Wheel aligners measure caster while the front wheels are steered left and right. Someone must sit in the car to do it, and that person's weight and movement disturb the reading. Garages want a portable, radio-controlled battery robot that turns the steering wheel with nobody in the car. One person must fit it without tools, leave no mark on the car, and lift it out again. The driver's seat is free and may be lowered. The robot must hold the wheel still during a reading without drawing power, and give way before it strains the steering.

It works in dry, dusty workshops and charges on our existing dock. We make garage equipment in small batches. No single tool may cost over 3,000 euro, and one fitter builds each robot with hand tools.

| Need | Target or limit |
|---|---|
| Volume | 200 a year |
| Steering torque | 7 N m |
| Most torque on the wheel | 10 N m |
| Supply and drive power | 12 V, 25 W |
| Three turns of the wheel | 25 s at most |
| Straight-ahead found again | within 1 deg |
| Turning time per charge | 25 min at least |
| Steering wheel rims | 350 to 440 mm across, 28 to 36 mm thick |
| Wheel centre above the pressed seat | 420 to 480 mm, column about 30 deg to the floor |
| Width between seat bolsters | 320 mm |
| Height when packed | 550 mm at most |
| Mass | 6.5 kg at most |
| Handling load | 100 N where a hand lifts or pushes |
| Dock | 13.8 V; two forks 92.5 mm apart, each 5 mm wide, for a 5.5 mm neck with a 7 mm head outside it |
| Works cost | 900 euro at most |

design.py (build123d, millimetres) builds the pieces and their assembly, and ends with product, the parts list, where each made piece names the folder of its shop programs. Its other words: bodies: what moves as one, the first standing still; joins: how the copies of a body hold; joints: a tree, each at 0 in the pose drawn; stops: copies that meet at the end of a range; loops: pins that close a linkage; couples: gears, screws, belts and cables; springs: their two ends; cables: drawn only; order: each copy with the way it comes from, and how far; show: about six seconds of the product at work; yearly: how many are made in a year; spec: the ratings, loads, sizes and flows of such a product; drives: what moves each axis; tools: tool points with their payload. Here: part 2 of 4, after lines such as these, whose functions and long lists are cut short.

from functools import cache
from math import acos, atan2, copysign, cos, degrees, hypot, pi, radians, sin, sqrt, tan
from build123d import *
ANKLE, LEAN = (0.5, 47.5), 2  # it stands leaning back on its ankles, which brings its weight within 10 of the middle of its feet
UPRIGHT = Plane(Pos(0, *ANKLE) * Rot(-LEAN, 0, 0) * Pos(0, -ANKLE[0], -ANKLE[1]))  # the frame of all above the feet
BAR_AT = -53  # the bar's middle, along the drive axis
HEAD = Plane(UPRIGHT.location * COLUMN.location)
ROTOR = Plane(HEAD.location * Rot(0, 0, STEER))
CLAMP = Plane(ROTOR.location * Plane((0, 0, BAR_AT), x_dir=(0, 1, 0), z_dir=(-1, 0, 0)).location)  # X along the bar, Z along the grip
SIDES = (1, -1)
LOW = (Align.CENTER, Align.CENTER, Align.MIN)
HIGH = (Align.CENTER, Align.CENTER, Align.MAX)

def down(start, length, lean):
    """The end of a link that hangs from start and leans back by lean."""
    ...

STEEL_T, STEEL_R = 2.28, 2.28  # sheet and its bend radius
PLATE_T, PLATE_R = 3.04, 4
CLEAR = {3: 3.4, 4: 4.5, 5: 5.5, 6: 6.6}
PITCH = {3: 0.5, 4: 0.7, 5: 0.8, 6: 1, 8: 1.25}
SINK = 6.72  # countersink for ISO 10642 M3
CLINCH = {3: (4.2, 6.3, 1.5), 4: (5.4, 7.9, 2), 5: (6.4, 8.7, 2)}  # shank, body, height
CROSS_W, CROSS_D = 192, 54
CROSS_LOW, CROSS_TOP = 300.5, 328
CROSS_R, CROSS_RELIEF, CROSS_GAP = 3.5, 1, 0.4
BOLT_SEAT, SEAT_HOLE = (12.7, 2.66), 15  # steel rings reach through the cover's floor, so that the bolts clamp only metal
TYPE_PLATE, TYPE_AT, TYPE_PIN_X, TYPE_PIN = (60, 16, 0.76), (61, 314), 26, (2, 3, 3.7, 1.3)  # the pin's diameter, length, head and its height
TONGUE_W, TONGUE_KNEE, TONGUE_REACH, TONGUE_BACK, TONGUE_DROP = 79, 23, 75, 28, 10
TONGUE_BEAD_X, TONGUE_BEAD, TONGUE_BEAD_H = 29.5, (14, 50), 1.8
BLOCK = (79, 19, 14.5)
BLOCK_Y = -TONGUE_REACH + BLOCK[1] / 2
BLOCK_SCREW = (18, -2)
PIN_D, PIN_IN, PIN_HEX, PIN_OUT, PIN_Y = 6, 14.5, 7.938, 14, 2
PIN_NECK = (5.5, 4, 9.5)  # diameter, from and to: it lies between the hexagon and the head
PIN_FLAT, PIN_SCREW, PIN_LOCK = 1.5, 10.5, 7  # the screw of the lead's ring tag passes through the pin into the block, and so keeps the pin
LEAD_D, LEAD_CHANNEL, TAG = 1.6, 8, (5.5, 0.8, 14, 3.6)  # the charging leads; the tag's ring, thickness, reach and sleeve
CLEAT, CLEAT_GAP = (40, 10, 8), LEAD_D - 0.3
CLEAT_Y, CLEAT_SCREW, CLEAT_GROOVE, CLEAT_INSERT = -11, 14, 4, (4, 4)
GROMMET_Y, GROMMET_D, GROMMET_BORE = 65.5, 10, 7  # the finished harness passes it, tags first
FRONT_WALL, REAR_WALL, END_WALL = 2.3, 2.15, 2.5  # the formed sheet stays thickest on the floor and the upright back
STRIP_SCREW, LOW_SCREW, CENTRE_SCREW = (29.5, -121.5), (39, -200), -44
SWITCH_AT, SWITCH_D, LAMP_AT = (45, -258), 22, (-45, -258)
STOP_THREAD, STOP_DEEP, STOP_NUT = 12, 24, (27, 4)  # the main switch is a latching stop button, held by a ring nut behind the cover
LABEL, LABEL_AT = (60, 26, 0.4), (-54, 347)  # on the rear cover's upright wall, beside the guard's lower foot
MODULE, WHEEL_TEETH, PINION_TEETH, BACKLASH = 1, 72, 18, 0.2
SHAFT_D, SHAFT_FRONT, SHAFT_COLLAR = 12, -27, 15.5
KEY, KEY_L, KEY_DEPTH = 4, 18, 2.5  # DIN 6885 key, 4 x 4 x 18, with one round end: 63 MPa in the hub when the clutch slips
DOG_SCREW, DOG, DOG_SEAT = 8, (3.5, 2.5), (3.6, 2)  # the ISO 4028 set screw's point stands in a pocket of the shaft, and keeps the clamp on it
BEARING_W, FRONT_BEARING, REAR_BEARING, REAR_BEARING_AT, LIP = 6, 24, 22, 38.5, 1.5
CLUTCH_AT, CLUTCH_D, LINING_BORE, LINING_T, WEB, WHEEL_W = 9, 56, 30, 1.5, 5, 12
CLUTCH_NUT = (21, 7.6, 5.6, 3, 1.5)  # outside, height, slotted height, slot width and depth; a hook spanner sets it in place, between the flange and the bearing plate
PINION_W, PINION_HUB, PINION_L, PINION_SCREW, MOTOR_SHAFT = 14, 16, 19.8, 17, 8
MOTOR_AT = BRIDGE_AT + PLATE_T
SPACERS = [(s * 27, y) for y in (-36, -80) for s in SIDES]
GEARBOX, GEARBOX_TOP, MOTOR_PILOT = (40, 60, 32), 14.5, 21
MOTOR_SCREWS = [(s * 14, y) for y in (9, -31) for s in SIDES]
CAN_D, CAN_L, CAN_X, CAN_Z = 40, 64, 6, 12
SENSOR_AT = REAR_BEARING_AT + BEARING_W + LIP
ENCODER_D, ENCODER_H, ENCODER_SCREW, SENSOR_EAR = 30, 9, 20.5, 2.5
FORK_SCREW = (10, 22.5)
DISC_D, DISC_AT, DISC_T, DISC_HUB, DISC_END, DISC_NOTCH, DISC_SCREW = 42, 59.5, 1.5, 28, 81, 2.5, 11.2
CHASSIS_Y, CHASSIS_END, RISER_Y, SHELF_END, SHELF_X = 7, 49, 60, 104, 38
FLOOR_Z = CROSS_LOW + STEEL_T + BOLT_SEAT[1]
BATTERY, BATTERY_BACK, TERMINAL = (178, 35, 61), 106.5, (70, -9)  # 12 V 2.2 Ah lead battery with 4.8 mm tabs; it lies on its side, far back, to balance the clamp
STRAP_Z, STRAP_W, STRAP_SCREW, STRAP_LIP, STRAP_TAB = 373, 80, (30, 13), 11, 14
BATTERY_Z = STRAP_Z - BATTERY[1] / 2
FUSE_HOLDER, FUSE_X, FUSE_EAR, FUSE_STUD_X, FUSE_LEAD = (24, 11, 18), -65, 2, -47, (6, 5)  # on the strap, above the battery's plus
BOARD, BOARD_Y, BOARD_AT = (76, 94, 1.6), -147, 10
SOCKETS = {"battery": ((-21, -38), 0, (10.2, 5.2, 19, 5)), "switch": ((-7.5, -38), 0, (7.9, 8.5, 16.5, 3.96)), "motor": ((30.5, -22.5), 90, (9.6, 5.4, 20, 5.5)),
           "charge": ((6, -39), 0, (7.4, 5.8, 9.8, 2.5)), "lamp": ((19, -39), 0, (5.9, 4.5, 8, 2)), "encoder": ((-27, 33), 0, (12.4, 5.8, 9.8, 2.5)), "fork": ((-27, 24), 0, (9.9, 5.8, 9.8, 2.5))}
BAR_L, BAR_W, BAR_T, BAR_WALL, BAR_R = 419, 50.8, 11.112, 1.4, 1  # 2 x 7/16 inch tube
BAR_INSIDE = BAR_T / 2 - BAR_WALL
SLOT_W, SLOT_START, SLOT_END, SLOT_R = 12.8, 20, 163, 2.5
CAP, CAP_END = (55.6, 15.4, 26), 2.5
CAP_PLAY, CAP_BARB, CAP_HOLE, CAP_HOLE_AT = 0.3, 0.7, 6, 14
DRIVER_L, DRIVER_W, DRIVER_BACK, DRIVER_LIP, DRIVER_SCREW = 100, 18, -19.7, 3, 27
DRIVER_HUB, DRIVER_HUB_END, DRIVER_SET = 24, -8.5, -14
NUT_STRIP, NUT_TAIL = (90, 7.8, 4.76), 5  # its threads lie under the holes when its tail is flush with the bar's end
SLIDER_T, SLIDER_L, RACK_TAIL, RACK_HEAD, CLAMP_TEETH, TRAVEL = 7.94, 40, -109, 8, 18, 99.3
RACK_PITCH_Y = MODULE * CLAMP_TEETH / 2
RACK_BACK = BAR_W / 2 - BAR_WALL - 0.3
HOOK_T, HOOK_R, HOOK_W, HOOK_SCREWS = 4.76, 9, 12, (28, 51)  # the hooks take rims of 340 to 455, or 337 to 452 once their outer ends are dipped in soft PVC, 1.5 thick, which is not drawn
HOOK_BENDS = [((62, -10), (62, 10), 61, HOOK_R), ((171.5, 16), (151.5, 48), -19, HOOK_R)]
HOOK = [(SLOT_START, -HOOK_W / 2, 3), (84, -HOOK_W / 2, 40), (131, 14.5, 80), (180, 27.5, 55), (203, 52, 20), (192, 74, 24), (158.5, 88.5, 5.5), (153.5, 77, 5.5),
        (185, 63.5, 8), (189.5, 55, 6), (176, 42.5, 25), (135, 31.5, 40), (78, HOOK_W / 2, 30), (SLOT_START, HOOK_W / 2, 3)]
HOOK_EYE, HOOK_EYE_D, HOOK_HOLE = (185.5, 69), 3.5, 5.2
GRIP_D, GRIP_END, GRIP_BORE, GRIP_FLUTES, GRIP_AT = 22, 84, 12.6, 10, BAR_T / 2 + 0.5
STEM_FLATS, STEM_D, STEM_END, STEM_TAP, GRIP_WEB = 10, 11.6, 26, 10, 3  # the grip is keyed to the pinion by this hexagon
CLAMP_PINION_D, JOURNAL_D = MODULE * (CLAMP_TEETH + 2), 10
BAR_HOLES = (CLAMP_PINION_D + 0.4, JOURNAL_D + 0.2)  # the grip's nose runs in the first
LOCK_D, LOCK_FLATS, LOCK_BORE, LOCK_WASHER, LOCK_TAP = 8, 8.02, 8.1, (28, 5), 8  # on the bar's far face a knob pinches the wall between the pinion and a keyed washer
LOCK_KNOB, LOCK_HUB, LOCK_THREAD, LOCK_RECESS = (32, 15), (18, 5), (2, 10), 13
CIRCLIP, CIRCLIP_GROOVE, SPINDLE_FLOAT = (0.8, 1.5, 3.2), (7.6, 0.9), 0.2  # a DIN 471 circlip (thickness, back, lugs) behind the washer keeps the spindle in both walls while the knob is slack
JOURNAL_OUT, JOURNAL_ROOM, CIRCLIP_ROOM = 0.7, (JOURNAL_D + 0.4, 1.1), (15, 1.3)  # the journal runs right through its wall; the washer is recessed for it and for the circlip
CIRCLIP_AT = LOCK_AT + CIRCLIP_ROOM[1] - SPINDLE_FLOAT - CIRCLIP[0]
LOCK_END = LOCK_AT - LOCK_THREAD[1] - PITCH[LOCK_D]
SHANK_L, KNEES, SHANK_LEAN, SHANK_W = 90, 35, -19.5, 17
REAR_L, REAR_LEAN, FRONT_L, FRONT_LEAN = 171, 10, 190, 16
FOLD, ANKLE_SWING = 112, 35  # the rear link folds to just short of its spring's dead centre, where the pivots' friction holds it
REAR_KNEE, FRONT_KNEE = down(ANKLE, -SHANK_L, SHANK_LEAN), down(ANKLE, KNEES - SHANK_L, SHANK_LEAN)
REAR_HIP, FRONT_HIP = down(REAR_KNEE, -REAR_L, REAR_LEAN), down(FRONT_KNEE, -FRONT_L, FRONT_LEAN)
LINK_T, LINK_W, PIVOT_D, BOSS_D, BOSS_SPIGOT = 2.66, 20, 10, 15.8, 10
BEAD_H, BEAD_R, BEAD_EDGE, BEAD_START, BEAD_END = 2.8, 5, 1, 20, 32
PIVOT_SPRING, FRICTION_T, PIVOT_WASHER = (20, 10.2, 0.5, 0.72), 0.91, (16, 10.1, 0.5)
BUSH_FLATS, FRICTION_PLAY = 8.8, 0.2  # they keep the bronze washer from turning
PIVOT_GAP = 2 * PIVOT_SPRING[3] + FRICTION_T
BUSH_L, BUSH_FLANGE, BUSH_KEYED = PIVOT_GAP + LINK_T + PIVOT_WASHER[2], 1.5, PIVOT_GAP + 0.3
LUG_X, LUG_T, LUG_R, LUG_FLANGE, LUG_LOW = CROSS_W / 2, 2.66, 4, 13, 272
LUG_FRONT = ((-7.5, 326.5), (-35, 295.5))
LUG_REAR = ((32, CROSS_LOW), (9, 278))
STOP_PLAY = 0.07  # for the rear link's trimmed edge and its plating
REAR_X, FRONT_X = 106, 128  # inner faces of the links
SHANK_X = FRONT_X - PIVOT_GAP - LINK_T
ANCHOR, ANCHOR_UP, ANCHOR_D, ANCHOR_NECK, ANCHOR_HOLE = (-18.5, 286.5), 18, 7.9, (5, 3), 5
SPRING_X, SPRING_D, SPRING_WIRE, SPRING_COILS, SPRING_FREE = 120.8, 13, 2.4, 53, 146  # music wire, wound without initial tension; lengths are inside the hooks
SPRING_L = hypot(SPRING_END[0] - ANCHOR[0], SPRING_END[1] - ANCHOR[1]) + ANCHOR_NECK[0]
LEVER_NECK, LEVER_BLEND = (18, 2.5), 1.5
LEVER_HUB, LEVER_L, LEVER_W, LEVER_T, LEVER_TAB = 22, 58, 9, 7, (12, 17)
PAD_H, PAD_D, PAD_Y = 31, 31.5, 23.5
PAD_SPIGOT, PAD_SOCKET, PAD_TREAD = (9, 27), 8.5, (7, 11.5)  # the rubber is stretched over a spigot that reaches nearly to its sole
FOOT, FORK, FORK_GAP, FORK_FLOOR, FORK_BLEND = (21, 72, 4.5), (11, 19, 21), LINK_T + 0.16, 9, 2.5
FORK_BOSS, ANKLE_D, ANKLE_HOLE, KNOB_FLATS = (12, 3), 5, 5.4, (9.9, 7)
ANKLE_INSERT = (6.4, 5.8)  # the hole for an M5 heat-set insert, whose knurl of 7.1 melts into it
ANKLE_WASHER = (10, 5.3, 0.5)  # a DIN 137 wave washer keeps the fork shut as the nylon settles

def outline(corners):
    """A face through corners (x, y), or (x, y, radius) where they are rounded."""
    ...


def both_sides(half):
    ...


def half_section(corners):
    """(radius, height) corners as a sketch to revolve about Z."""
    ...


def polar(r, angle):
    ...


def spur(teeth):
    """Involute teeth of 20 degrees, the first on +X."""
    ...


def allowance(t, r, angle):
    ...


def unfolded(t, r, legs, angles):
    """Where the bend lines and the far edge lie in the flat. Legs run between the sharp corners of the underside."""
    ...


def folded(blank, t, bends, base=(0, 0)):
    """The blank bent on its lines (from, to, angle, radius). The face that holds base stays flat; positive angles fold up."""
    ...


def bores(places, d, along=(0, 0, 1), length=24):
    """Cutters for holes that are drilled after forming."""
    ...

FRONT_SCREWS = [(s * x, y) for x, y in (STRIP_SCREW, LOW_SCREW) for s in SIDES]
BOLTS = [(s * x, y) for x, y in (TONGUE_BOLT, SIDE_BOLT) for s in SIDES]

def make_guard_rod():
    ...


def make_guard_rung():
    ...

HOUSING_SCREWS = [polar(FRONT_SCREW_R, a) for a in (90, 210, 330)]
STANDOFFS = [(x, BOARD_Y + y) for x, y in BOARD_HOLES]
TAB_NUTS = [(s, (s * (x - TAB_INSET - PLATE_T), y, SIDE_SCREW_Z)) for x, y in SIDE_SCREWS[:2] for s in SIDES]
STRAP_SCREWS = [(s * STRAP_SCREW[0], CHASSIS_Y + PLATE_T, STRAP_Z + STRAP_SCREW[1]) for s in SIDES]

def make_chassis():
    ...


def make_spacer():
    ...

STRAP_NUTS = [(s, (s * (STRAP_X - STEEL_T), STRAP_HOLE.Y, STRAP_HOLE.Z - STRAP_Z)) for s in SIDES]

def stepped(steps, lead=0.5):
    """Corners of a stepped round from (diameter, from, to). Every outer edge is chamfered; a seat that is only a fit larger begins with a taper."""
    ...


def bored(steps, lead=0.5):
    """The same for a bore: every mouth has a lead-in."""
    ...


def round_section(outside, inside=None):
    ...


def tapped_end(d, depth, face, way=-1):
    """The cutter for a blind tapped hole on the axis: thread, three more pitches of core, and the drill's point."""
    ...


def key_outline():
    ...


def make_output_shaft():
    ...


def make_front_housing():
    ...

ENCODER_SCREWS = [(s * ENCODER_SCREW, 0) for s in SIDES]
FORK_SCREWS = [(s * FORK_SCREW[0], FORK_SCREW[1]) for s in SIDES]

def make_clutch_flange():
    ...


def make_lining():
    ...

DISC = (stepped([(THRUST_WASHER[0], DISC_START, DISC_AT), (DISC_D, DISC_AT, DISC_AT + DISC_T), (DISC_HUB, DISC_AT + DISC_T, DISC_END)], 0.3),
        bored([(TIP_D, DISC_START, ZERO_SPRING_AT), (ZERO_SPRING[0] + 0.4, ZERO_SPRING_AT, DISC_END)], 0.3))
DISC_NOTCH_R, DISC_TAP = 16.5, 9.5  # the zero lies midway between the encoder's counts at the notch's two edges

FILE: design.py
def make_memory_disc():
    with BuildPart() as p:
        revolve(round_section(*DISC), Axis.Z)
        with BuildSketch(Plane.XY.offset(DISC_AT)):
            with Locations((0, DISC_NOTCH_R + 5)):
                SlotOverall(10, DISC_NOTCH, rotation=90)
        extrude(amount=DISC_T, mode=Mode.SUBTRACT)
        add([Pos(s * DISC_SCREW, 0) * Solid.revolve(tapped_end(3, DISC_TAP, DISC_END), 360, Axis.Z) for s in SIDES], mode=Mode.SUBTRACT)
    return p.part


# ================================================================ rim clamp
BAR_EDGE = BAR_AT + BAR_W / 2
DRIVER_FRONT = BAR_EDGE - DRIVER_LIP
DRIVER_GROOVE = BAR_T + 0.4  # room for the coats
KEYWAY_TOP = SHAFT_D / 2 + 1.8


def driver_outline():
    with BuildSketch() as s:
        RectangleRounded(DRIVER_W, DRIVER_L, 3)
        Circle(DRIVER_HUB / 2)
        fillet([v for v in s.vertices() if abs(hypot(v.X, v.Y) - DRIVER_HUB / 2) < 1e-3 and abs(abs(v.X) - DRIVER_W / 2) < 1e-3], 5)
    return s.face()


def make_drive_piece():
    with BuildPart() as p:
        extrude(Pos(0, 0, DRIVER_FRONT) * driver_outline(), DRIVER_BACK - DRIVER_FRONT)
        with Locations((0, 0, DRIVER_BACK)):
            Cylinder(DRIVER_HUB / 2, DRIVER_HUB_END - DRIVER_BACK, align=LOW)
        with Locations((0, 0, BAR_EDGE)):
            Box(DRIVER_GROOVE, 2 * DRIVER_L, 2 * DRIVER_LIP, align=HIGH, mode=Mode.SUBTRACT)
        Hole(SHAFT_D / 2)
        chamfer(p.edges().filter_by(GeomType.CIRCLE).group_by(Axis.Z)[-1], 0.5)
        with Locations((0, KEYWAY_TOP / 2)):
            Box(KEY, KEYWAY_TOP, 100, mode=Mode.SUBTRACT)
        with GridLocations(0, 2 * DRIVER_SCREW, 1, 2):
            Hole(CLEAR[5] / 2)
        add(bores([(DRIVER_HUB / 2, 0, DRIVER_SET)], 5, (1, 0, 0), DRIVER_HUB), mode=Mode.SUBTRACT)
    return p.part


def make_bar():
    with BuildPart() as p:
        with BuildSketch(Plane.YZ):
            RectangleRounded(BAR_W, BAR_T, BAR_R)
            Rectangle(BAR_W - 2 * BAR_WALL, BAR_T - 2 * BAR_WALL, mode=Mode.SUBTRACT)
        extrude(amount=BAR_L / 2, both=True)
        with BuildSketch():
            with GridLocations(SLOT_START + SLOT_END, 0, 2, 1):
                RectangleRounded(SLOT_END - SLOT_START, SLOT_W, SLOT_R)
        extrude(amount=BAR_T, both=True, mode=Mode.SUBTRACT)
        Cylinder(BAR_HOLES[0] / 2, BAR_T, align=LOW, mode=Mode.SUBTRACT)
        Cylinder(BAR_HOLES[1] / 2, BAR_T, align=HIGH, mode=Mode.SUBTRACT)
        with GridLocations(BAR_L - 2 * CAP_HOLE_AT, 0, 2, 1):
            Hole(CAP_HOLE / 2)
        add(bores([(s * DRIVER_SCREW, -BAR_W / 2, 0) for s in SIDES], CLEAR[5], (0, 1, 0), 8), mode=Mode.SUBTRACT)
    return p.part


def make_end_cap():
    """Built from its mouth up; a barb on each broad wall snaps into the bar's hole."""
    wall, level, r = BAR_T / 2 + CAP_PLAY, CAP[2] - CAP_END - CAP_HOLE_AT, CAP_HOLE / 2 - CAP_PLAY
    with BuildPart() as p:
        Box(*CAP, align=LOW)
        fillet(p.edges().filter_by(Axis.Z) + p.edges().group_by(Axis.Z)[-1], 2)
        with BuildSketch():
            RectangleRounded(BAR_W + 2 * CAP_PLAY, 2 * wall, BAR_R)
        extrude(amount=CAP[2] - CAP_END, mode=Mode.SUBTRACT)
        chamfer(p.faces().sort_by(Axis.Z)[0].inner_wires()[0].edges(), 0.6)
        for s in SIDES:
            ramp = [(wall + 0.5, level - 2 * r), (BAR_T / 2 - CAP_BARB, level + 1), (BAR_T / 2 - CAP_BARB, level + 2 * r), (wall + 0.5, level + 2 * r)]
            add(Solid.extrude(Plane.YZ.offset(-CAP_HOLE) * outline([(s * y, z) for y, z in ramp]), (2 * CAP_HOLE, 0, 0)) & bores([(0, 0, level)], 2 * r, (0, 1, 0))[0])
    return p.part


def nut_strip_blank():
    length, width, _ = NUT_STRIP
    half = [(length / 2, width / 2, 2), (-length / 2, width / 2), (-length, NUT_TAIL / 2), (-BAR_L / 2, NUT_TAIL / 2, 1)]
    return outline(half + [(x, -y, *r) for x, y, *r in half[::-1]])


def make_nut_strip():
    with BuildPart() as p:
        extrude(nut_strip_blank(), NUT_STRIP[2])
        with GridLocations(2 * DRIVER_SCREW, 0, 2, 1):
            Hole(5 / 2)
    return p.part


RACK_GAPS = [(k + 0.5) * pi * MODULE for k in range(int(RACK_TAIL / (pi * MODULE)), int(RACK_HEAD / (pi * MODULE)))]  # the pinion drops in when both sliders stand at their inner stops


def slider_blank(back):
    tip, root, end = RACK_PITCH_Y - MODULE, RACK_PITCH_Y + 1.25 * MODULE, SLOT_START + SLIDER_L
    return outline([(end, HOOK_W / 2 + 1, 2), (SLOT_START, HOOK_W / 2 + 1, 2), (SLOT_START, -root - 0.25, 3), (RACK_HEAD + 1.5, -root - 0.25), (RACK_HEAD, -tip),
                    (RACK_TAIL, -tip), (RACK_TAIL, -back, 2), (SLOT_START + 10, -back, 4), (end, -HOOK_W / 2 - 2, 4)])


def slider(back):
    """A slider with its rack, which lies to -Y of the pinion."""
    gap = lambda depth: pi * MODULE / 4 + BACKLASH / 4 - depth * tan(radians(20))
    with BuildPart() as p:
        extrude(slider_blank(back), SLIDER_T / 2, both=True)
        with BuildSketch():
            with Locations([(x, -RACK_PITCH_Y) for x in RACK_GAPS]):
                add(outline(both_sides([(gap(d), -d) for d in (-1.1 * MODULE, 1.25 * MODULE)])))
        extrude(amount=SLIDER_T, both=True, mode=Mode.SUBTRACT)
        with Locations([(x, 0) for x in HOOK_SCREWS]):
            Hole(HOOK_HOLE / 2)
    return p.part


def make_upper_slider():
    return slider(RACK_BACK - NUT_STRIP[2])


def make_lower_slider():
    return slider(RACK_BACK)


LOCK_HEX = (CIRCLIP_AT + CIRCLIP_GROOVE[1], -BAR_T / 2 - JOURNAL_OUT)  # the journal's end stays clear of the washer, so that only the bar's wall is pinched
LOCK_CORNER = JOURNAL_D / 2 - 0.35
SPINDLE = [*stepped([(LOCK_D, LOCK_END, LOCK_HEX[0])], 0.8)[:2], (LOCK_D / 2, LOCK_HEX[0]), (LOCK_CORNER, LOCK_HEX[0] + 0.6), (LOCK_CORNER, LOCK_HEX[1]), (JOURNAL_D / 2, LOCK_HEX[1] + 0.35),
           (JOURNAL_D / 2, -BAR_INSIDE), *stepped([(CLAMP_PINION_D, -BAR_INSIDE, SLIDER_T / 2), (STEM_D, SLIDER_T / 2, STEM_END)], 0.8)]
SPINDLE_HEXAGONS = [(LOCK_FLATS, *LOCK_HEX), (STEM_FLATS, SLIDER_T / 2, STEM_END)]
LOCK_RUN_OUT = CIRCLIP_AT - PITCH[LOCK_D]


def make_clamp_pinion():
    """Pinion and spindle in one piece."""
    with BuildPart() as p:
        extrude(Pos(0, 0, LOCK_END) * spur(CLAMP_TEETH), STEM_END - LOCK_END)
        revolve(round_section(SPINDLE), Axis.Z, mode=Mode.INTERSECT)
        for flats, start, end in SPINDLE_HEXAGONS:
            with BuildSketch(Plane.XY.offset(start)):
                Circle(flats)
                RegularPolygon(flats / 2, 6, major_radius=False, mode=Mode.SUBTRACT)
            extrude(amount=end - start, mode=Mode.SUBTRACT)
        with BuildSketch(Plane.XY.offset(CIRCLIP_AT)):
            Circle(LOCK_D)
            Circle(CIRCLIP_GROOVE[0] / 2, mode=Mode.SUBTRACT)
        extrude(amount=CIRCLIP_GROOVE[1], mode=Mode.SUBTRACT)
        revolve(tapped_end(5, STEM_TAP, STEM_END), Axis.Z, mode=Mode.SUBTRACT)
        revolve(tapped_end(4, LOCK_TAP, LOCK_END, 1), Axis.Z, mode=Mode.SUBTRACT)
    return p.part


LOCK_WEB = (CIRCLIP_ROOM[1], LOCK_WASHER[1] - JOURNAL_ROOM[1])
LOCK_RING = (stepped([(LOCK_WASHER[0], 0, LOCK_WASHER[1])], 0.4),
             bored([(CIRCLIP_ROOM[0], 0, LOCK_WEB[0]), (LOCK_D, *LOCK_WEB), (JOURNAL_ROOM[0], LOCK_WEB[1], LOCK_WASHER[1])], 0.2))


def make_lock_washer():
    with BuildPart() as p:
        revolve(round_section(*LOCK_RING), Axis.Z)
        with BuildSketch():
            RegularPolygon(LOCK_BORE / 2, 6, major_radius=False)
        extrude(amount=LOCK_WASHER[1], mode=Mode.SUBTRACT)
    return p.part


def make_grip():
    """Z = 0 is the bar's middle. Its nose runs in the bar's wall, and a screw down its bore holds it on the pinion's stem."""
    r, nose, start, ledge = GRIP_D / 2, CLAMP_PINION_D / 2, BAR_INSIDE + 0.15, STEM_END + GRIP_WEB
    outside = [(nose - 0.3, start), (nose, start + 0.3), (nose, GRIP_AT), (r, GRIP_AT, 0.8), (r, GRIP_AT + 12), (r - 0.6, GRIP_AT + 13), (r, GRIP_AT + 14), (r, GRIP_END, 3)]
    inside = [(GRIP_BORE / 2 + 0.8, GRIP_END), (GRIP_BORE / 2, GRIP_END - 0.8), (GRIP_BORE / 2, ledge), (CLEAR[5] / 2, ledge), (CLEAR[5] / 2, start)]
    with BuildPart() as p:
        revolve(half_section(outside + inside), Axis.Z)
        with BuildSketch():
            RegularPolygon(STEM_FLATS / 2 + 0.12, 6, major_radius=False)
        extrude(amount=STEM_END, mode=Mode.SUBTRACT)
        for k in range(GRIP_FLUTES):
            with Locations(Rot(0, 0, 360 * k / GRIP_FLUTES) * Pos(r + 0.8, 0, 0)):
                add(Solid.revolve(half_section([(0, GRIP_AT + 17), (2, GRIP_AT + 20), (2, GRIP_END - 20), (0, GRIP_END - 14)]), 360, Axis.Z), mode=Mode.SUBTRACT)
    return p.part


def hook_blank(hand):
    with BuildSketch() as s:
        add(outline([(x, hand * y, r) for x, y, r in HOOK]))
        with Locations((HOOK_EYE[0], hand * HOOK_EYE[1])):
            Circle(HOOK_EYE_D / 2, mode=Mode.SUBTRACT)
    return s.face()


def hook_bends(hand):
    return [((a[0], hand * a[1]), (b[0], hand * b[1]), angle, r) for a, b, angle, r in HOOK_BENDS]


def hook(hand, hole):
    with BuildPart() as p:
        add(folded(hook_blank(hand), HOOK_T, hook_bends(hand), (HOOK_SCREWS[0], 0)))
        add(bores([(x, 0, 0) for x in HOOK_SCREWS], hole), mode=Mode.SUBTRACT)
    return p.part


def make_tapped_hook():
    return hook(1, 5)


def make_plain_hook():
    return hook(-1, HOOK_HOLE)


# ================================================================ cross member and charging tongue
CROSS_H = CROSS_TOP - CROSS_LOW
SIDE_LINE, SIDE_EDGE = unfolded(STEEL_T, CROSS_R, [CROSS_W / 2, CROSS_D], [90])
FLOOR_LINE, FLOOR_EDGE = unfolded(STEEL_T, CROSS_R, [CROSS_H, CROSS_D], [90])
CROSS_BENDS = [((s * SIDE_LINE, -1), (s * SIDE_LINE, CROSS_H - 4), 90, CROSS_R) for s in SIDES] + [((-SIDE_LINE + 2, FLOOR_LINE), (SIDE_LINE - 2, FLOOR_LINE), 90, CROSS_R)]
TYPE_PINS = [(TYPE_AT[0] + s * TYPE_PIN_X, TYPE_AT[1]) for s in SIDES]


def cross_blank():
    """Y runs down from the top edge of the front. The floor reaches out under the sides, so that each lug is welded to both."""
    zone = allowance(STEEL_T, CROSS_R, 90) / 2
    x, y, wing = SIDE_LINE - zone - CROSS_RELIEF, FLOOR_LINE - zone - CROSS_RELIEF, FLOOR_LINE + zone + CROSS_RELIEF
    low = CROSS_H - STEEL_T - CROSS_GAP
    half = [(SIDE_EDGE, 0, 1), (SIDE_EDGE, low, 1), (SIDE_LINE + zone + 0.5, low), (SIDE_LINE + zone + 0.5, y), (x, y, 0.8), (x, wing, 0.8), (CROSS_W / 2, wing), (CROSS_W / 2, FLOOR_EDGE, 1)]
    with BuildSketch() as s:
        add(outline(both_sides(half)))
        with Locations([(bx, FLOOR_EDGE - CROSS_D + by) for bx, by in BOLTS]):
            Circle(CLEAR[5] / 2, mode=Mode.SUBTRACT)
    return s.face()


def make_cross_member():
    with BuildPart() as p:
        add(folded(cross_blank(), STEEL_T, CROSS_BENDS, (0, 5)))
        add(bores([(x, CROSS_TOP - z, 0) for x, z in TYPE_PINS], TYPE_PIN[0], length=8), mode=Mode.SUBTRACT)
    return p.part


def bolt_seat_blank():
    with BuildSketch() as s:
        Circle(BOLT_SEAT[0] / 2)
        Circle(CLEAR[5] / 2, mode=Mode.SUBTRACT)
    return s.face()


def make_bolt_seat():
    with BuildPart() as p:
        extrude(bolt_seat_blank(), BOLT_SEAT[1])
    return p.part


def type_plate_blank():
    with BuildSketch() as s:
        RectangleRounded(*TYPE_PLATE[:2], 1.5)
        with GridLocations(2 * TYPE_PIN_X, 0, 2, 1):
            Circle(TYPE_PIN[0] / 2 + 0.2, mode=Mode.SUBTRACT)
    return s.face()


def make_type_plate():
    with BuildPart() as p:
        extrude(type_plate_blank(), TYPE_PLATE[2])
    return p.part


def link_edge(lean, side, z):
    """Where an edge of the rear link crosses the height z."""
    y0, z0 = down(REAR_HIP, LINK_W / 2, lean + side * 90)
    return y0 - (z - z0) * tan(radians(lean))


LUG_CHIN = (FRONT_HIP[0] + BOSS_D / 2 + 3, LUG_LOW)
# The flanges' ends stop the link. The lower flange stands square to it, so that its whole end bears.
LUG_STOPS = ((link_edge(REAR_LEAN + FOLD, 1, CROSS_TOP - LUG_T) - STOP_PLAY, CROSS_TOP),
             down(LUG_CHIN, (link_edge(REAR_LEAN, -1, LUG_LOW) - LUG_CHIN[0]) * cos(radians(REAR_LEAN)) - STOP_PLAY, REAR_LEAN + 90))
LUG_FLANGES = [(LUG_STOPS[0], (1.5, CROSS_TOP)), LUG_FRONT, (LUG_CHIN, LUG_STOPS[1])]


def lug_flanges(hand):
    """For each flange: its corners in the flat, and its bend."""
    line, edge = unfolded(LUG_T, LUG_R, [0, LUG_FLANGE], [90])
    for a, b in LUG_FLANGES:
        a, b = Vector(*a), Vector(*b)
        way = (b - a).normalized()
        out = Vector(way.Y, -way.X)
        at = lambda p, d: (hand * (p + out * d).X, (p + out * d).Y)
        root = -LUG_T - LUG_R - 0.5
        yield [at(a, root), at(a, edge), at(b, edge), at(b, root)], (at(a - way * 0.05, line), at(b + way * 0.05, line), 90, LUG_R)


def lug_blank(hand):
    top, front, low = (corners for corners, _ in lug_flanges(hand))
    hip, rear = (hand * FRONT_HIP[0], FRONT_HIP[1]), [(hand * y, z) for y, z in LUG_REAR]
    chin = down(FRONT_HIP, BOSS_D / 2, 30)  # the edge leaves the boss on a tangent
    with BuildSketch() as s:
        add(outline([(rear[0][0], top[0][1], 2), *top, *front, hip, (hand * chin[0], chin[1]), *low, (rear[1][0], low[3][1], 4), (*rear[0], 4)]))
        with Locations(hip):
            Circle(BOSS_D / 2)
        with Locations(hip, (hand * REAR_HIP[0], REAR_HIP[1])):
            Circle(BOSS_SPIGOT / 2, mode=Mode.SUBTRACT)
    return s.face()


def lug(hand):
    with BuildPart() as p:
        add(folded(lug_blank(hand), LUG_T, [bend for _, bend in lug_flanges(hand)], (hand * LUG_REAR[1][0], ANCHOR[1])))
        with Locations((hand * ANCHOR[0], ANCHOR[1])):
            Hole(ANCHOR_HOLE / 2)
    return p.part


def make_right_lug():
    return lug(1)


def make_left_lug():
    return lug(-1)


def boss_steps(face):
    return stepped([(BOSS_SPIGOT - 0.15, 0.3, LUG_T), (BOSS_D, LUG_T, face - PIVOT_GAP - LUG_X)], 0.4)


BOSS_TAP = 13


def make_long_boss():
    with BuildPart() as p:
        revolve(round_section(boss_steps(FRONT_X)), Axis.Z)
        revolve(tapped_end(6, BOSS_TAP, FRONT_X - PIVOT_GAP - LUG_X), Axis.Z, mode=Mode.SUBTRACT)
    return p.part


def make_short_boss():
    with BuildPart() as p:
        revolve(round_section(boss_steps(REAR_X)), Axis.Z)
        Hole(6 / 2)
    return p.part


TONGUE_LINE, TONGUE_EDGE = (-v for v in unfolded(STEEL_T, STEEL_R, [0, TONGUE_REACH], [-TONGUE_DROP]))
TONGUE_BENDS = [((-TONGUE_W, TONGUE_LINE), (TONGUE_W, TONGUE_LINE), -TONGUE_DROP, STEEL_R)]
BLOCK_SCREWS = [(s * BLOCK_SCREW[0], BLOCK_Y + BLOCK_SCREW[1]) for s in SIDES]
CLEAT_SCREWS = [(s * CLEAT_SCREW, CLEAT_Y) for s in SIDES]
TONGUE_HOLES = [(x, y - TONGUE_KNEE) for x, y in BOLTS[:2]]


def tongue_blank():
    return outline(both_sides([(TONGUE_W / 2, TONGUE_BACK, 3), (TONGUE_W / 2, TONGUE_EDGE, 1.5)]))


def tongue_beads(lift, floor):
    """They are pressed downward, and run in under the cross member."""
    one = bead(*TONGUE_BEAD, STEEL_T, TONGUE_BEAD_H, lift, floor)
    return [Rot(TONGUE_DROP, 0, 0) * Pos(s * TONGUE_BEAD_X, 0, STEEL_T) * Rot(0, 180, 0) * Rot(0, 0, -90) * one for s in SIDES]


def make_tongue():
    with BuildPart() as p:
        add(folded(tongue_blank(), STEEL_T, TONGUE_BENDS, (0, 10)))
        add(tongue_beads(STEEL_T, 1))
        add(tongue_beads(0, -1), mode=Mode.SUBTRACT)
        with Locations(TONGUE_HOLES):
            Hole(CLEAR[5] / 2)
        with Locations(Rot(TONGUE_DROP, 0, 0)):
            with Locations(BLOCK_SCREWS):
                Hole(CLEAR[5] / 2)
            with Locations([(*c, STEEL_T) for c in CLEAT_SCREWS]):
                CounterSinkHole(CLEAR[3] / 2, SINK / 2, 2 * STEEL_T, 90)
    return p.part


TAG_X, TAG_Y, PIN_BORE_L = BLOCK[0] / 2 - PIN_SCREW, PIN_Y + PIN_FLAT, PIN_IN + 0.5


def make_contact_block():
    """The leads' tags lie in a channel in its back."""
    drilled = half_section([(0, 0), (PIN_D / 2, 0), (PIN_D / 2, PIN_BORE_L), (0, PIN_BORE_L + 0.3 * PIN_D)])
    with BuildPart() as p:
        Box(*BLOCK)
        with Locations([(s * BLOCK_SCREW[0], BLOCK_SCREW[1]) for s in SIDES]):
            Hole(5 / 2)
        add([Plane((s * BLOCK[0] / 2, PIN_Y, 0), z_dir=(-s, 0, 0)) * Solid.revolve(drilled, 360, Axis.Z) for s in SIDES], mode=Mode.SUBTRACT)
        with BuildSketch(Plane((0, TAG_Y, 0), x_dir=(1, 0, 0), z_dir=(0, 1, 0))):
            SlotCenterToCenter(2 * TAG_X, LEAD_CHANNEL)
        extrude(amount=BLOCK[1], mode=Mode.SUBTRACT)
        add(bores([(s * TAG_X, PIN_Y, 0) for s in SIDES], CLEAR[3], (0, 1, 0), 2 * PIN_LOCK), mode=Mode.SUBTRACT)
    return p.part


PIN = stepped([(PIN_D - 0.06, -PIN_IN, 0), (10, 0, PIN_NECK[1]), (7, PIN_NECK[1], PIN_OUT)], 0.6)
PIN_FLAT_END = LEAD_CHANNEL / 2 - PIN_SCREW


def make_contact_pin():
    with BuildPart() as p:
        with BuildSketch(Plane.XY.offset(-PIN_IN)):
            RegularPolygon(PIN_HEX / 2, 6, major_radius=False)
        extrude(amount=PIN_IN + PIN_OUT)
        revolve(round_section(PIN), Axis.Z, mode=Mode.INTERSECT)
        with BuildSketch(Plane.XY.offset(PIN_NECK[1])):
            Circle(PIN_HEX)
            Circle(PIN_NECK[0] / 2, mode=Mode.SUBTRACT)
        extrude(amount=PIN_NECK[2] - PIN_NECK[1], mode=Mode.SUBTRACT)
        with Locations((0, PIN_FLAT + PIN_D / 2, PIN_FLAT_END)):
            Box(PIN_D, PIN_D, PIN_IN, align=HIGH, mode=Mode.SUBTRACT)
        add(bores([(0, 0, -PIN_SCREW)], 3, (0, 1, 0)), mode=Mode.SUBTRACT)
    return p.part


def make_cleat():
    """Its grooves are shallower than the leads, and pinch them against the tongue."""
    with BuildPart() as p:
        Box(*CLEAT, align=HIGH)
        fillet(p.edges().filter_by(Axis.Z), 3)
        with GridLocations(2 * CLEAT_GROOVE, 0, 2, 1):
            Box(LEAD_D + 0.6, CLEAT[1], CLEAT_GAP, align=HIGH, mode=Mode.SUBTRACT)
        with Locations(Plane((0, 0, -CLEAT[2]), z_dir=(0, 0, -1))):
            with GridLocations(2 * CLEAT_SCREW, 0, 2, 1):
                CounterBoreHole(CLEAR[3] / 2, CLEAT_INSERT[0] / 2, CLEAT_INSERT[1] + 0.5)
    return p.part


# ================================================================ legs
def bead_section(t, high, lift, floor):
    """Half the line of a bead pressed into sheet of thickness t, lift above its inner face, closed down to floor."""
    crown, edge = BEAD_R + lift, BEAD_EDGE + t - lift
    centre, edge_z = high - BEAD_R, t + BEAD_EDGE
    edge_y = sqrt((crown + edge) ** 2 - (edge_z - centre) ** 2)
    slope = degrees(atan2(edge_z - centre, edge_y))
    on_crown = lambda a: (polar(crown, a)[0], centre + polar(crown, a)[1])
    on_edge = lambda a: (edge_y - polar(edge, a)[0], edge_z - polar(edge, a)[1])
    with BuildSketch() as s:
        with BuildLine():
            ThreePointArc(on_crown(90), on_crown(45 + slope / 2), on_crown(slope))
            ThreePointArc(on_edge(slope), on_edge(45 + slope / 2), on_edge(90))
            Polyline(on_edge(90), (edge_y, floor), (0, floor), on_crown(90))
        make_face()
    return s.face()


def bead(start, end, t, high, lift, floor):
    section = bead_section(t, high, lift, floor)
    with BuildPart() as p:
        for x, s in ((start, -1), (end, 1)):
            half = Plane((x, 0, 0), x_dir=(0, -s, 0), z_dir=(-s, 0, 0)) * section
            revolve(half, Axis((x, 0, 0), (0, 0, 1)), 180)
            extrude(half, end - start, dir=(-s, 0, 0))
    return p.part


def link_bead(length, lift, floor):
    return bead(BEAD_START, length - BEAD_END, LINK_T, BEAD_H, lift, floor)


def link_blank(length, end_r):
    r = LINK_W / 2
    return outline([(-r, -r, r), (length + r, -r, end_r), (length + r, r, end_r), (-r, r, r)])


def link(length, end_r, holes):
    with BuildPart() as p:
        extrude(link_blank(length, end_r), LINK_T)
        add(link_bead(length, LINK_T, 1))
        add(link_bead(length, 0, -1), mode=Mode.SUBTRACT)
        for x, d in holes:
            with Locations((x, 0)):
                Hole(d / 2)
    return p.part


FRONT_LINK = (FRONT_L, LINK_W / 2, [(0, PIVOT_D), (FRONT_L, PIVOT_D)])
REAR_LINK = (REAR_L, 2, [(0, PIVOT_D), (REAR_L - ANCHOR_UP, ANCHOR_HOLE), (REAR_L, 6.1)])
SHANK_HOLES = [(0, PIVOT_D), (KNEES, 6.1), (SHANK_L, ANKLE_D + 0.1)]


def make_front_link():
    return link(*FRONT_LINK)


def make_rear_link():
    return link(*REAR_LINK)


def shank_blank():
    """The two flats at its lower end stop the foot."""
    r, toe = SHANK_W / 2, FORK_FLOOR - 0.05
    corner = SHANK_L + (toe - r * sin(radians(ANKLE_SWING))) / cos(radians(ANKLE_SWING))
    return outline([(-r, -r, r), (corner, -r), (SHANK_L + toe / cos(radians(ANKLE_SWING)), 0, toe), (corner, r), (-r, r, r)])


def make_shank():
    with BuildPart() as p:
        extrude(shank_blank(), LINK_T)
        for x, d in SHANK_HOLES:
            with Locations((x, 0)):
                Hole(d / 2)
    return p.part


BUSH = (stepped([(PIVOT_D - 0.08, -BUSH_L, 0), (BOSS_D, 0, BUSH_FLANGE)], 0.2), bored([(6.1, -BUSH_L, BUSH_FLANGE)], 0.15))


def make_pivot_bush():
    with BuildPart() as p:
        revolve(round_section(*BUSH), Axis.Z)
        with Locations([(0, s * (BUSH_FLATS + PIVOT_D) / 2, -BUSH_L) for s in SIDES]):
            Box(PIVOT_D, PIVOT_D, BUSH_KEYED, align=LOW, mode=Mode.SUBTRACT)
    return p.part


def friction_washer_blank():
    with BuildSketch() as hole:
        Circle((PIVOT_D + FRICTION_PLAY) / 2)
        Rectangle(BOSS_D, BUSH_FLATS + FRICTION_PLAY, mode=Mode.INTERSECT)
    with BuildSketch() as s:
        Circle(BOSS_D / 2)
        add(hole.sketch, mode=Mode.SUBTRACT)
    return s.face()


def make_friction_washer():
    with BuildPart() as p:
        extrude(friction_washer_blank(), FRICTION_T)
    return p.part


LEVER_TOP, LEVER_HOLE = SHANK_X - PIVOT_GAP - REAR_X, 6.2
LEVER_STEPS = [(LEVER_L - LEVER_TAB[0], 0), (LINK_W / 2 + 0.4, LINK_T)]


def lever_outline():
    with BuildSketch() as s:
        add(outline([(0, -LEVER_W / 2), (LEVER_L, -LEVER_W / 2, 2), (LEVER_L, LEVER_W / 2, 2), (0, LEVER_W / 2)]))
        Circle(LEVER_HUB / 2)
        fillet([v for v in s.vertices() if abs(hypot(v.X, v.Y) - LEVER_HUB / 2) < 1e-3 and abs(abs(v.Y) - LEVER_W / 2) < 1e-3], 5)
    return s.face()


def make_push_lever():
    """Z = 0 is the rear link's inner face. The knee screw clamps the hub, and the link's square end keys the arm."""
    with BuildPart() as p:
        extrude(Pos(0, 0, -LEVER_TAB[1]) * lever_outline(), LEVER_TAB[1] + LEVER_T)
        Cylinder(LEVER_HUB / 2, LEVER_TOP - LEVER_NECK[1], align=LOW)
        fillet(p.edges().sort_by(Axis.Z)[-1], LEVER_BLEND)
        Cylinder(LEVER_NECK[0] / 2, LEVER_TOP, align=LOW)
        for x, z in LEVER_STEPS:
            with Locations((x, 0, z)):
                Box(LEVER_L + LEVER_HUB, 2 * LEVER_HUB, 2 * LEVER_TAB[1], align=(Align.MAX, Align.CENTER, Align.MAX), mode=Mode.SUBTRACT)
        Hole(LEVER_HOLE / 2)
    return p.part


ANKLE_UP = ANKLE[1] - PAD_H

def make_foot():
    """Z = 0 is the plate's underside, +X the outer side. The ankle knob draws the fork shut on the shank."""
    with BuildPart() as p:
        with BuildSketch():
            RectangleRounded(*FOOT[:2], 4)
        extrude(amount=FOOT[2])
        fillet(p.edges().group_by(Axis.Z)[-1], 1)
        extrude(Plane.YZ * outline(both_sides([(FORK[1] / 2, 1), (FORK[1] / 2, FOOT[2] + FORK[2], 7)])), FORK[0] / 2, both=True)
        fillet([e for e in p.edges().filter_by_position(Axis.Z, FOOT[2] - 0.01, FOOT[2] + 0.01) if abs(e.center().X) < FORK[0] / 2 + 0.01 and abs(e.center().Y) < FORK[1] / 2 + 0.01], FORK_BLEND)
        with Locations(Plane((FORK[0] / 2, 0, ANKLE_UP), z_dir=(1, 0, 0))):
            Cone(FORK_BOSS[0] / 2 + 0.5, FORK_BOSS[0] / 2 - 0.5, FORK_BOSS[1], align=LOW)
        with Locations((0, 0, ANKLE_UP - FORK_FLOOR)):
            Box(FORK_GAP, FOOT[1], FORK[2], align=LOW, mode=Mode.SUBTRACT)
        add(bores([(0, 0, ANKLE_UP)], ANKLE_HOLE, (1, 0, 0)) + bores([(FORK[0] / 2 + FORK_BOSS[1], 0, ANKLE_UP)], ANKLE_INSERT[0], (1, 0, 0), 2 * ANKLE_INSERT[1]), mode=Mode.SUBTRACT)
        with GridLocations(0, 2 * PAD_Y, 1, 2):
            Cylinder(PAD_SPIGOT[0] / 2, PAD_SPIGOT[1], align=HIGH)
        chamfer(p.edges().group_by(Axis.Z)[0], 1)
    return p.part


ANKLE_TIP, ANKLE_KNURL = ANKLE_WASHER[2] + FORK[0] + FORK_BOSS[1] + 0.5, (-13.5, -10)
ANKLE_KNOB = [(0, ANKLE_TIP), (ANKLE_D / 2 - 0.6, ANKLE_TIP), (ANKLE_D / 2, ANKLE_TIP - 0.6), (ANKLE_D / 2, 0), (5.5, 0), (5.5, -8), (8.5, ANKLE_KNURL[1], 1), (8.5, ANKLE_KNURL[0], 1), (6.2, -15), (6.2, -22, 5), (0, -22)]
ANKLE_THREAD = (ANKLE_WASHER[2] + (FORK[0] + FORK_GAP) / 2, ANKLE_TIP)


def make_ankle_knob():
    with BuildPart() as p:
        revolve(half_section(ANKLE_KNOB), Axis.Z)
        with GridLocations(0, 2 * KNOB_FLATS[0], 1, 2):  # for a spanner
            Box(2 * KNOB_FLATS[0], *KNOB_FLATS, align=HIGH, mode=Mode.SUBTRACT)
    return p.part


PAD_RIM = (1, 4)


def make_pad():
    r, floor, tread = PAD_D / 2, PAD_H - PAD_SPIGOT[1], 0.8
    sole = [c for at in PAD_TREAD for c in ((at - tread, 0), (at, tread), (at + tread, 0))]
    with BuildPart() as p:
        revolve(half_section([(0, 0), *sole, (r - 1, 0), (r, PAD_RIM[0]), (r, PAD_RIM[1]), (r - 1, 5), (11, 5), (8.5, 7), (7, PAD_H), (PAD_SOCKET / 2 + 0.6, PAD_H), (PAD_SOCKET / 2, PAD_H - 0.6), (PAD_SOCKET / 2, floor), (0, floor)]), Axis.Z)
    return p.part


def pin_steps(face):
    """A spring's pin, from the inner face of the sheet that it is welded into; the hook lies in its neck."""
    neck = SPRING_X - face - ANCHOR_NECK[1] / 2
    return stepped([(ANCHOR_HOLE - 0.15, 0.3, LINK_T), (ANCHOR_D, LINK_T, neck), (ANCHOR_NECK[0], neck, neck + ANCHOR_NECK[1]), (ANCHOR_D, neck + ANCHOR_NECK[1], neck + ANCHOR_NECK[1] + 2)], 0.3)


def make_long_spring_pin():
    with BuildPart() as p:
        revolve(round_section(pin_steps(LUG_X)), Axis.Z)
    return p.part


def make_short_spring_pin():
    with BuildPart() as p:
        revolve(round_section(pin_steps(REAR_X)), Axis.Z)
    return p.part


def make_leg_spring():
    return ring(SPRING_D, SPRING_D - 2 * SPRING_WIRE, SPRING_L)


# ================================================================ bought parts
def ring(d, bore, h):
    with BuildPart() as p:
        Cylinder(d / 2, h, align=LOW)
        Hole(bore / 2)
    return p.part


def screw(kind, d, length):
    sizes = {"button": {4: (7.6, 2.2, 2.5), 5: (9.5, 2.75, 3), 6: (10.5, 3.3, 4)}, "cap": {4: (7, 4, 3)}, "pan": {3: (5.6, 2.4, 0), 4: (8, 3.1, 0)},
             "flat": {3: (6.72, 0, 2)}, "set": {4: (4, 0, 2), 5: (5, 0, 2.5)}}
    across, high, key = sizes[kind][d]
    r, tip = across / 2, 0.12 * d
    top = {"button": [(d / 2, 0), (r, 0), (r, 0.15 * high), (0.75 * r, 0.8 * high, 0.5 * r), (0.4 * r, high)], "cap": [(d / 2, 0), (r, 0), (r, 0.9 * high), (0.9 * r, high)],
           "pan": [(d / 2, 0), (r, 0), (r, high, 0.55 * high)], "flat": [(d / 2, d / 2 - r), (r, 0)], "set": [(r, 0)]}[kind]
    with BuildPart() as p:
        revolve(half_section([(0, -length), (d / 2 - tip, -length), (d / 2, tip - length), *top, (0, high)]), Axis.Z)
        with BuildSketch(Plane.XY.offset(high)):
            if key:
                RegularPolygon(key / 2, 6, major_radius=False)
            else:
                Rectangle(d, 0.2 * d)
                Rectangle(0.2 * d, d)
        extrude(amount=-0.4 * d, mode=Mode.SUBTRACT)
    return p.part


def nut(d, flats, h, collar=0):
    with BuildPart() as p:
        with BuildSketch():
            RegularPolygon(flats / 2, 6, major_radius=False)
        extrude(amount=h)
        revolve(half_section([(0, 0), (flats / 2, 0), (0.6 * flats, 0.15 * h), (0.6 * flats, 0.85 * h), (flats / 2, h), (0, h)]), Axis.Z, mode=Mode.INTERSECT)
        if collar:
            with Locations((0, 0, h)):
                Cone(0.47 * flats, 0.4 * flats, collar, align=LOW)
        Hole(d / 2)
    return p.part


def clinch_nut(d):
    shank, body, high = CLINCH[d]
    with BuildPart() as p:
        Cylinder(body / 2, high, align=LOW)
        Cylinder(shank / 2, 0.9, align=HIGH)
        Hole(d / 2)
    return p.part


def make_stud():
    with BuildPart() as p:
        Cylinder(2, 12, align=LOW)
        chamfer(p.edges().sort_by(Axis.Z)[-1], 0.48)
    return p.part


def insert(d, outside, length):
    with BuildPart() as p:
        Cylinder(outside / 2, length, align=HIGH)
        Hole(d / 2)
    return p.part


def make_key():
    with BuildPart() as p:
        extrude(key_outline(), KEY)
    return p.part


def make_dog_screw():
    with BuildPart() as p:
        add(screw("set", 5, DOG_SCREW - DOG[1]))
        with Locations((0, 0, DOG[1] - DOG_SCREW)):
            Cylinder(DOG[0] / 2, DOG[1], align=HIGH)
    return p.part


def disc_spring(d, bore, t, high):
    with BuildPart() as p:
        revolve(half_section([(bore / 2, 0), (bore / 2 + 0.6, 0), (d / 2, high - t), (d / 2, high), (d / 2 - 0.6, high), (bore / 2, t)]), Axis.Z)
    return p.part


def make_clutch_nut():
    d, high, slotted, slot, deep = CLUTCH_NUT
    with BuildPart() as p:
        revolve(half_section([(SHAFT_D / 2, 0), (d / 2, 0), (d / 2, slotted), (d / 2 - deep, slotted), (d / 2 - deep, high, 1), (SHAFT_D / 2, high)]), Axis.Z)
        with PolarLocations(d / 2, 4):
            Box(2 * deep - 0.2, slot, slotted, align=LOW, mode=Mode.SUBTRACT)
    return p.part


def make_lock_knob():
    r, high = LOCK_KNOB[0] / 2, LOCK_KNOB[1]
    with BuildPart() as p:
        revolve(half_section([(LOCK_D / 2 + 0.3, 0), (LOCK_HUB[0] / 2, 0), (LOCK_HUB[0] / 2, LOCK_HUB[1]), (r, LOCK_HUB[1] + 2, 2), (r, high, 2), (LOCK_RECESS / 2, high), (LOCK_RECESS / 2, LOCK_THREAD[1]),
                              (LOCK_D / 2, LOCK_THREAD[1]), (LOCK_D / 2, LOCK_THREAD[0]), (LOCK_D / 2 + 0.3, LOCK_THREAD[0])]), Axis.Z)
        with PolarLocations(r + 1.5, 7):
            Cylinder(4.5, high, align=LOW, mode=Mode.SUBTRACT)
    return p.part


def make_circlip():
    t, back, lugs = CIRCLIP
    r = CIRCLIP_GROOVE[0] / 2
    with BuildPart() as p:
        with BuildSketch():
            with Locations((-back / 5, 0)):
                Circle(r + 0.8 * back)
            with Locations([polar(r + lugs / 2, s * 22) for s in SIDES]):
                Circle(lugs / 2)
                Circle(0.6, mode=Mode.SUBTRACT)
            Circle(r, mode=Mode.SUBTRACT)
            with Locations((r, 0)):
                Rectangle(2 * lugs, 1.2, mode=Mode.SUBTRACT)
        extrude(amount=t)
    return p.part


def make_type_pin():
    d, length, across, high = TYPE_PIN
    with BuildPart() as p:
        revolve(half_section([(0, -length), (d / 2 - 0.3, -length), (d / 2, 0.5 - length), (d / 2, 0), (across / 2, 0), (across / 2, high, 0.9 * high), (0, high)]), Axis.Z)
    return p.part


def make_ring_tag():
    d, t, reach, sleeve = TAG
    with BuildPart() as p:
        Cylinder(d / 2, t, align=LOW)
        with Locations((reach / 4, 0)):
            Box(reach / 2, 2.5, t, align=LOW)
        with Locations(Plane((reach, 0, sleeve / 2 + 0.1), z_dir=(1, 0, 0))):
            Cylinder(sleeve / 2, 0.65 * reach, align=HIGH)
        Hole(1.6)
    return p.part


def make_fuse_holder():
    """Its cover pulls off upward, and both leads leave at the front."""
    length, width, high = FUSE_HOLDER
    ear = FUSE_STUD_X - FUSE_X
    with BuildPart() as p:
        Box(length, width, high / 2, align=LOW)
        Box(length - 2, width - 2, high, align=LOW)
        fillet(p.edges().filter_by(Axis.Z), 1.5)
        with BuildSketch():
            with Locations((ear / 2, 0)):
                SlotCenterToCenter(ear, width - 1)
        extrude(amount=FUSE_EAR)
        add(bores([(s * FUSE_LEAD[0], -width / 2, FUSE_LEAD[1]) for s in SIDES], 4.5, (0, 1, 0), 4))
        with Locations((ear, 0)):
            Hole(CLEAR[4] / 2)
    return p.part


CAN_START = GEARBOX_TOP - GEARBOX[1]


def make_gearmotor():
    """12 V worm gearmotor; the origin is its output axis, on the mounting face."""
    with BuildPart() as p:
        with BuildSketch():
            with Locations((0, GEARBOX_TOP - GEARBOX[1] / 2)):
                RectangleRounded(*GEARBOX[:2], 4)
        extrude(amount=GEARBOX[2] - 2)
        with Locations((0, -3, 0), (-2, -26, 0)):  # the lid's domes over the output gear and the worm wheel
            Cylinder(15, GEARBOX[2], align=LOW)
        Cylinder(MOTOR_PILOT / 2 - 0.03, 2, align=HIGH)
        with Locations(Plane((CAN_X, CAN_START, CAN_Z), z_dir=(0, -1, 0))):
            add(Solid.revolve(half_section([(0, 0), (CAN_D / 2, 0), (CAN_D / 2, 4), (CAN_D / 2 - 0.5, 4), (CAN_D / 2 - 0.5, CAN_L, 2), (7, CAN_L), (7, CAN_L + 4, 1), (0, CAN_L + 4)]), 360, Axis.Z))
        with Locations([(CAN_X + s * 13, CAN_START - CAN_L - 2, CAN_Z) for s in SIDES]):
            Box(0.8, 6, 4.8)
        with Locations((0, 0, -2)):
            Cylinder(MOTOR_SHAFT / 2 + 0.02, 28, align=LOW, mode=Mode.SUBTRACT)
        with Locations(MOTOR_SCREWS):
            Cylinder(2, 9, align=LOW, mode=Mode.SUBTRACT)
    return p.part


def make_gearmotor_shaft():
    out = MOTOR_AT - CLUTCH_AT
    with BuildPart() as p:
        revolve(round_section(stepped([(MOTOR_SHAFT - 0.02, -out, 25.9)])), Axis.Z)
        with Locations((MOTOR_SHAFT / 2, 0, -2.5)):
            Box(2, MOTOR_SHAFT, out, align=HIGH, mode=Mode.SUBTRACT)
    return p.part


def make_encoder():
    with BuildPart() as p:
        Cylinder(ENCODER_D / 2, ENCODER_H, align=LOW)
        with Locations((0, -ENCODER_D / 2, 0)):
            Box(16, 14, ENCODER_H, align=LOW)
        with BuildSketch():
            SlotCenterToCenter(2 * ENCODER_SCREW, 8)
        extrude(amount=SENSOR_EAR)
        with Locations((-10, -ENCODER_D / 2 - 3, 2)):  # its plug
            Box(6, 7, 5, align=LOW)
        Hole(8.1)
        with Locations(ENCODER_SCREWS):
            Hole(1.6)
    return p.part


def make_fork():
    post, gap = DISC_D / 2 + 2.5, DISC_AT + DISC_T / 2 - SENSOR_AT
    with BuildPart() as p:
        with BuildSketch():
            with Locations((0, FORK_SCREW[1])):
                SlotCenterToCenter(2 * FORK_SCREW[0], 7)
        extrude(amount=SENSOR_EAR)
        side = [(post - 2, 0), (post + 4.5, 0), (post + 4.5, gap + 4.8), (16, gap + 4.8), (16, gap + 1.7), (post, gap + 1.7), (post, gap - 1.7), (16, gap - 1.7), (16, gap - 4.7), (post - 2, gap - 4.7)]
        extrude(Plane.YZ * outline(side), 3.2, both=True)
        with Locations((0, post + 7, 3)):  # its plug
            Box(6.4, 5, 8, align=LOW)
        with Locations(FORK_SCREWS):
            Hole(1.6)
    return p.part


def make_battery():
    with BuildPart() as p:
        Box(*BATTERY, align=LOW)
        fillet(p.edges(), 2)
        with Locations([(s * TERMINAL[0], TERMINAL[1], BATTERY[2]) for s in SIDES]):
            Box(0.8, 4.8, 7, align=LOW)
    return p.part


def make_receptacle():
    with BuildPart() as p:
        Box(3.6, 7.4, 9, align=LOW)
        Cylinder(1.8, 14, align=LOW)
        Box(0.76, 4.8, 6.5, align=LOW, mode=Mode.SUBTRACT)
    return p.part


def connector(name):
    """A keyed header with its plug in it."""
    width, depth, high, _ = SOCKETS[name][2]
    with BuildPart() as p:
        Box(width, depth, 0.55 * high, align=LOW)
        Box(width - 1.2, depth - 1.4, high, align=LOW)
        with Locations((0, depth / 2, 0.3 * high)):
            Box(width / 2, 1.6, 0.6 * high, align=LOW)
    return p.part


def make_stop_button():
    """Z = 0 is the cover's outer face. A push on the head latches it; a twist frees it."""
    r = SWITCH_D / 2
    with BuildPart() as p:
        revolve(half_section([(0, -STOP_DEEP), (r - 1, -STOP_DEEP), (r - 1, -STOP_THREAD), (r, -STOP_THREAD), (r, 0), (r + 3.5, 0), (r + 3.5, 2.5, 1), (r - 2, 2.5),
                              (r - 2, 9), (r + 4, 11, 1.5), (r + 4, 17, 4), (0, 19)]), Axis.Z)
        with Locations([(s * 3.5, 0, -STOP_DEEP) for s in SIDES]):
            Box(0.8, 4.8, 7, align=HIGH)
    return p.part


def make_warning_label():
    with BuildPart() as p:
        with BuildSketch():
            RectangleRounded(*LABEL[:2], 2)
        extrude(amount=LABEL[2])
    return p.part


def make_lamp():
    with BuildPart() as p:
        revolve(half_section([(0, 0), (2.9, 0), (2.9, 1), (2.5, 1), (2.5, 8.6, 2.4), (0, 8.6)]), Axis.Z)
        with GridLocations(2.5, 0, 2, 1):
            Box(0.5, 0.5, 4, align=HIGH)
    return p.part


def make_grommet():
    r, rim = GROMMET_D / 2, GROMMET_D / 2 + 1.5
    with BuildPart() as p:
        revolve(half_section([(GROMMET_BORE / 2, -1.5), (rim, -1.5, 0.7), (rim, 0), (r, 0), (r, FRONT_WALL), (rim, FRONT_WALL), (rim, FRONT_WALL + 1.5, 0.7), (GROMMET_BORE / 2, FRONT_WALL + 1.5)]), Axis.Z)
    return p.part


# ================================================================ places
TONGUE = Plane(UPRIGHT.location * Pos(0, TONGUE_KNEE, CROSS_LOW - STEEL_T) * Rot(TONGUE_DROP, 0, 0))  # the sloping part's underside
CELL = Plane(UPRIGHT.location * Pos(0, BATTERY_BACK, BATTERY_Z) * Rot(90, 0, 0))  # the battery's base


def on(frame, at, along=(0, 0, 1)):
    """A copy at a point of a frame, its Z along a direction of that frame."""
    return frame.location * Plane(at, z_dir=along).location


def leg(side, x, pivot, lean=0, inward=False):
    """A copy on a leg's pivot: Z outward, X down the link."""
    return UPRIGHT.location * Plane((side * x, *pivot), x_dir=(0, sin(radians(lean)), -cos(radians(lean))), z_dir=(-side if inward else side, 0, 0)).location


def stacked(start, count, high, rising):
    """Disc springs in series on the drive axis. With rising, the first has its rim up."""
    return [on(HEAD, (0, 0, start + k * high)) if (k % 2 == 0) == rising else on(HEAD, (0, 0, start + (k + 1) * high), FRONTWARD) for k in range(count)]


def socket(name):
    (x, y), turn, _ = SOCKETS[name]
    return HEAD.location * Pos(x, BOARD_Y + y, BOARD_TOP) * Rot(0, 0, turn)


def on_block(side, x, y, along, across):
    """A copy on the contact block's middle line."""
    return TONGUE.location * Plane((side * x, BLOCK_Y + y, -BLOCK[2] / 2), x_dir=across, z_dir=along).location


def bush_seat(x):
    return x - PIVOT_GAP + BUSH_L


FRONTWARD = (0, 0, -1)
PIVOTS = [(FRONT_X, FRONT_HIP), (REAR_X, REAR_HIP), (FRONT_X, FRONT_KNEE), (SHANK_X, REAR_KNEE)]
HALF_TURN = Rot(0, 0, 180)
SIDE_SEAT = 0.2  # room under the heads for the formed wall, which strays on its free side
BOARD_TOP = BOARD_AT + BOARD[2]

if __name__ == "__main__":
    U, H, R, C = UPRIGHT.location, HEAD.location, ROTOR.location, CLAMP.location
    rod, rung, pad, foot, cap = make_guard_rod(), make_guard_rung(), make_pad(), make_foot(), make_end_cap()
    tapped_hook, plain_hook, flange, lining, bolt_seat = make_tapped_hook(), make_plain_hook(), make_clutch_flange(), make_lining(), make_bolt_seat()
    front_link, rear_link, shank, lever, bush, spring = make_front_link(), make_rear_link(), make_shank(), make_push_lever(), make_pivot_bush(), make_leg_spring()
    long_boss, short_boss, spacer, pin, ankle_knob, friction_washer = make_long_boss(), make_short_boss(), make_spacer(), make_contact_pin(), make_ankle_knob(), make_friction_washer()
    screw, nut, ring, clinch_nut, disc_spring = cache(screw), cache(nut), cache(ring), cache(clinch_nut), cache(disc_spring)
    assembly = Compound(children=[
        H * make_chassis(),  # Chassis-1
        *[on(HEAD, (*c, PLATE_T)) * clinch_nut(3) for c in FRONT_SCREWS],  # Clinch nut M3
        on(HEAD, (0, CENTRE_SCREW, PLATE_T)) * clinch_nut(4),  # Clinch nut M4-1
        *[on(HEAD, at, (-s, 0, 0)) * clinch_nut(4) for s, at in TAB_NUTS],  # Clinch nut M4
        *[U * Pos(0, 0, STRAP_Z) * on(Plane.XY, at, (-s, 0, 0)) * clinch_nut(4) for s, at in STRAP_NUTS],  # Clinch nut M4
        *[on(UPRIGHT, (x, CHASSIS_Y, z), (0, -1, 0)) * clinch_nut(4) for x, _, z in STRAP_SCREWS],  # Clinch nut M4
        *[U * Pos(*c, FLOOR_Z + PLATE_T) * clinch_nut(5) for c in BOLTS],  # Clinch nut M5
        *[H * Pos(*c) * make_stud() for c in SPACERS],  # Clinch stud
        *[H * Pos(*c) * ring(CLINCH[3][0], 3, BOARD_AT) for c in STANDOFFS],  # Standoff
        H * make_front_housing(),  # Front housing-1
        *[on(HEAD, (*c, 0), FRONTWARD) * screw("flat", 3, 8) for c in HOUSING_SCREWS],  # Housing screw
        H * Pos(0, 0, -BEARING_W) * ring(FRONT_BEARING, SHAFT_D + 3.9, BEARING_W),  # Front bearing outer ring-1
        H * Pos(0, 0, -BEARING_W) * ring(SHAFT_D + 3.8, SHAFT_D, BEARING_W),  # Front bearing inner ring-1
        R * make_output_shaft(),  # Output shaft-1
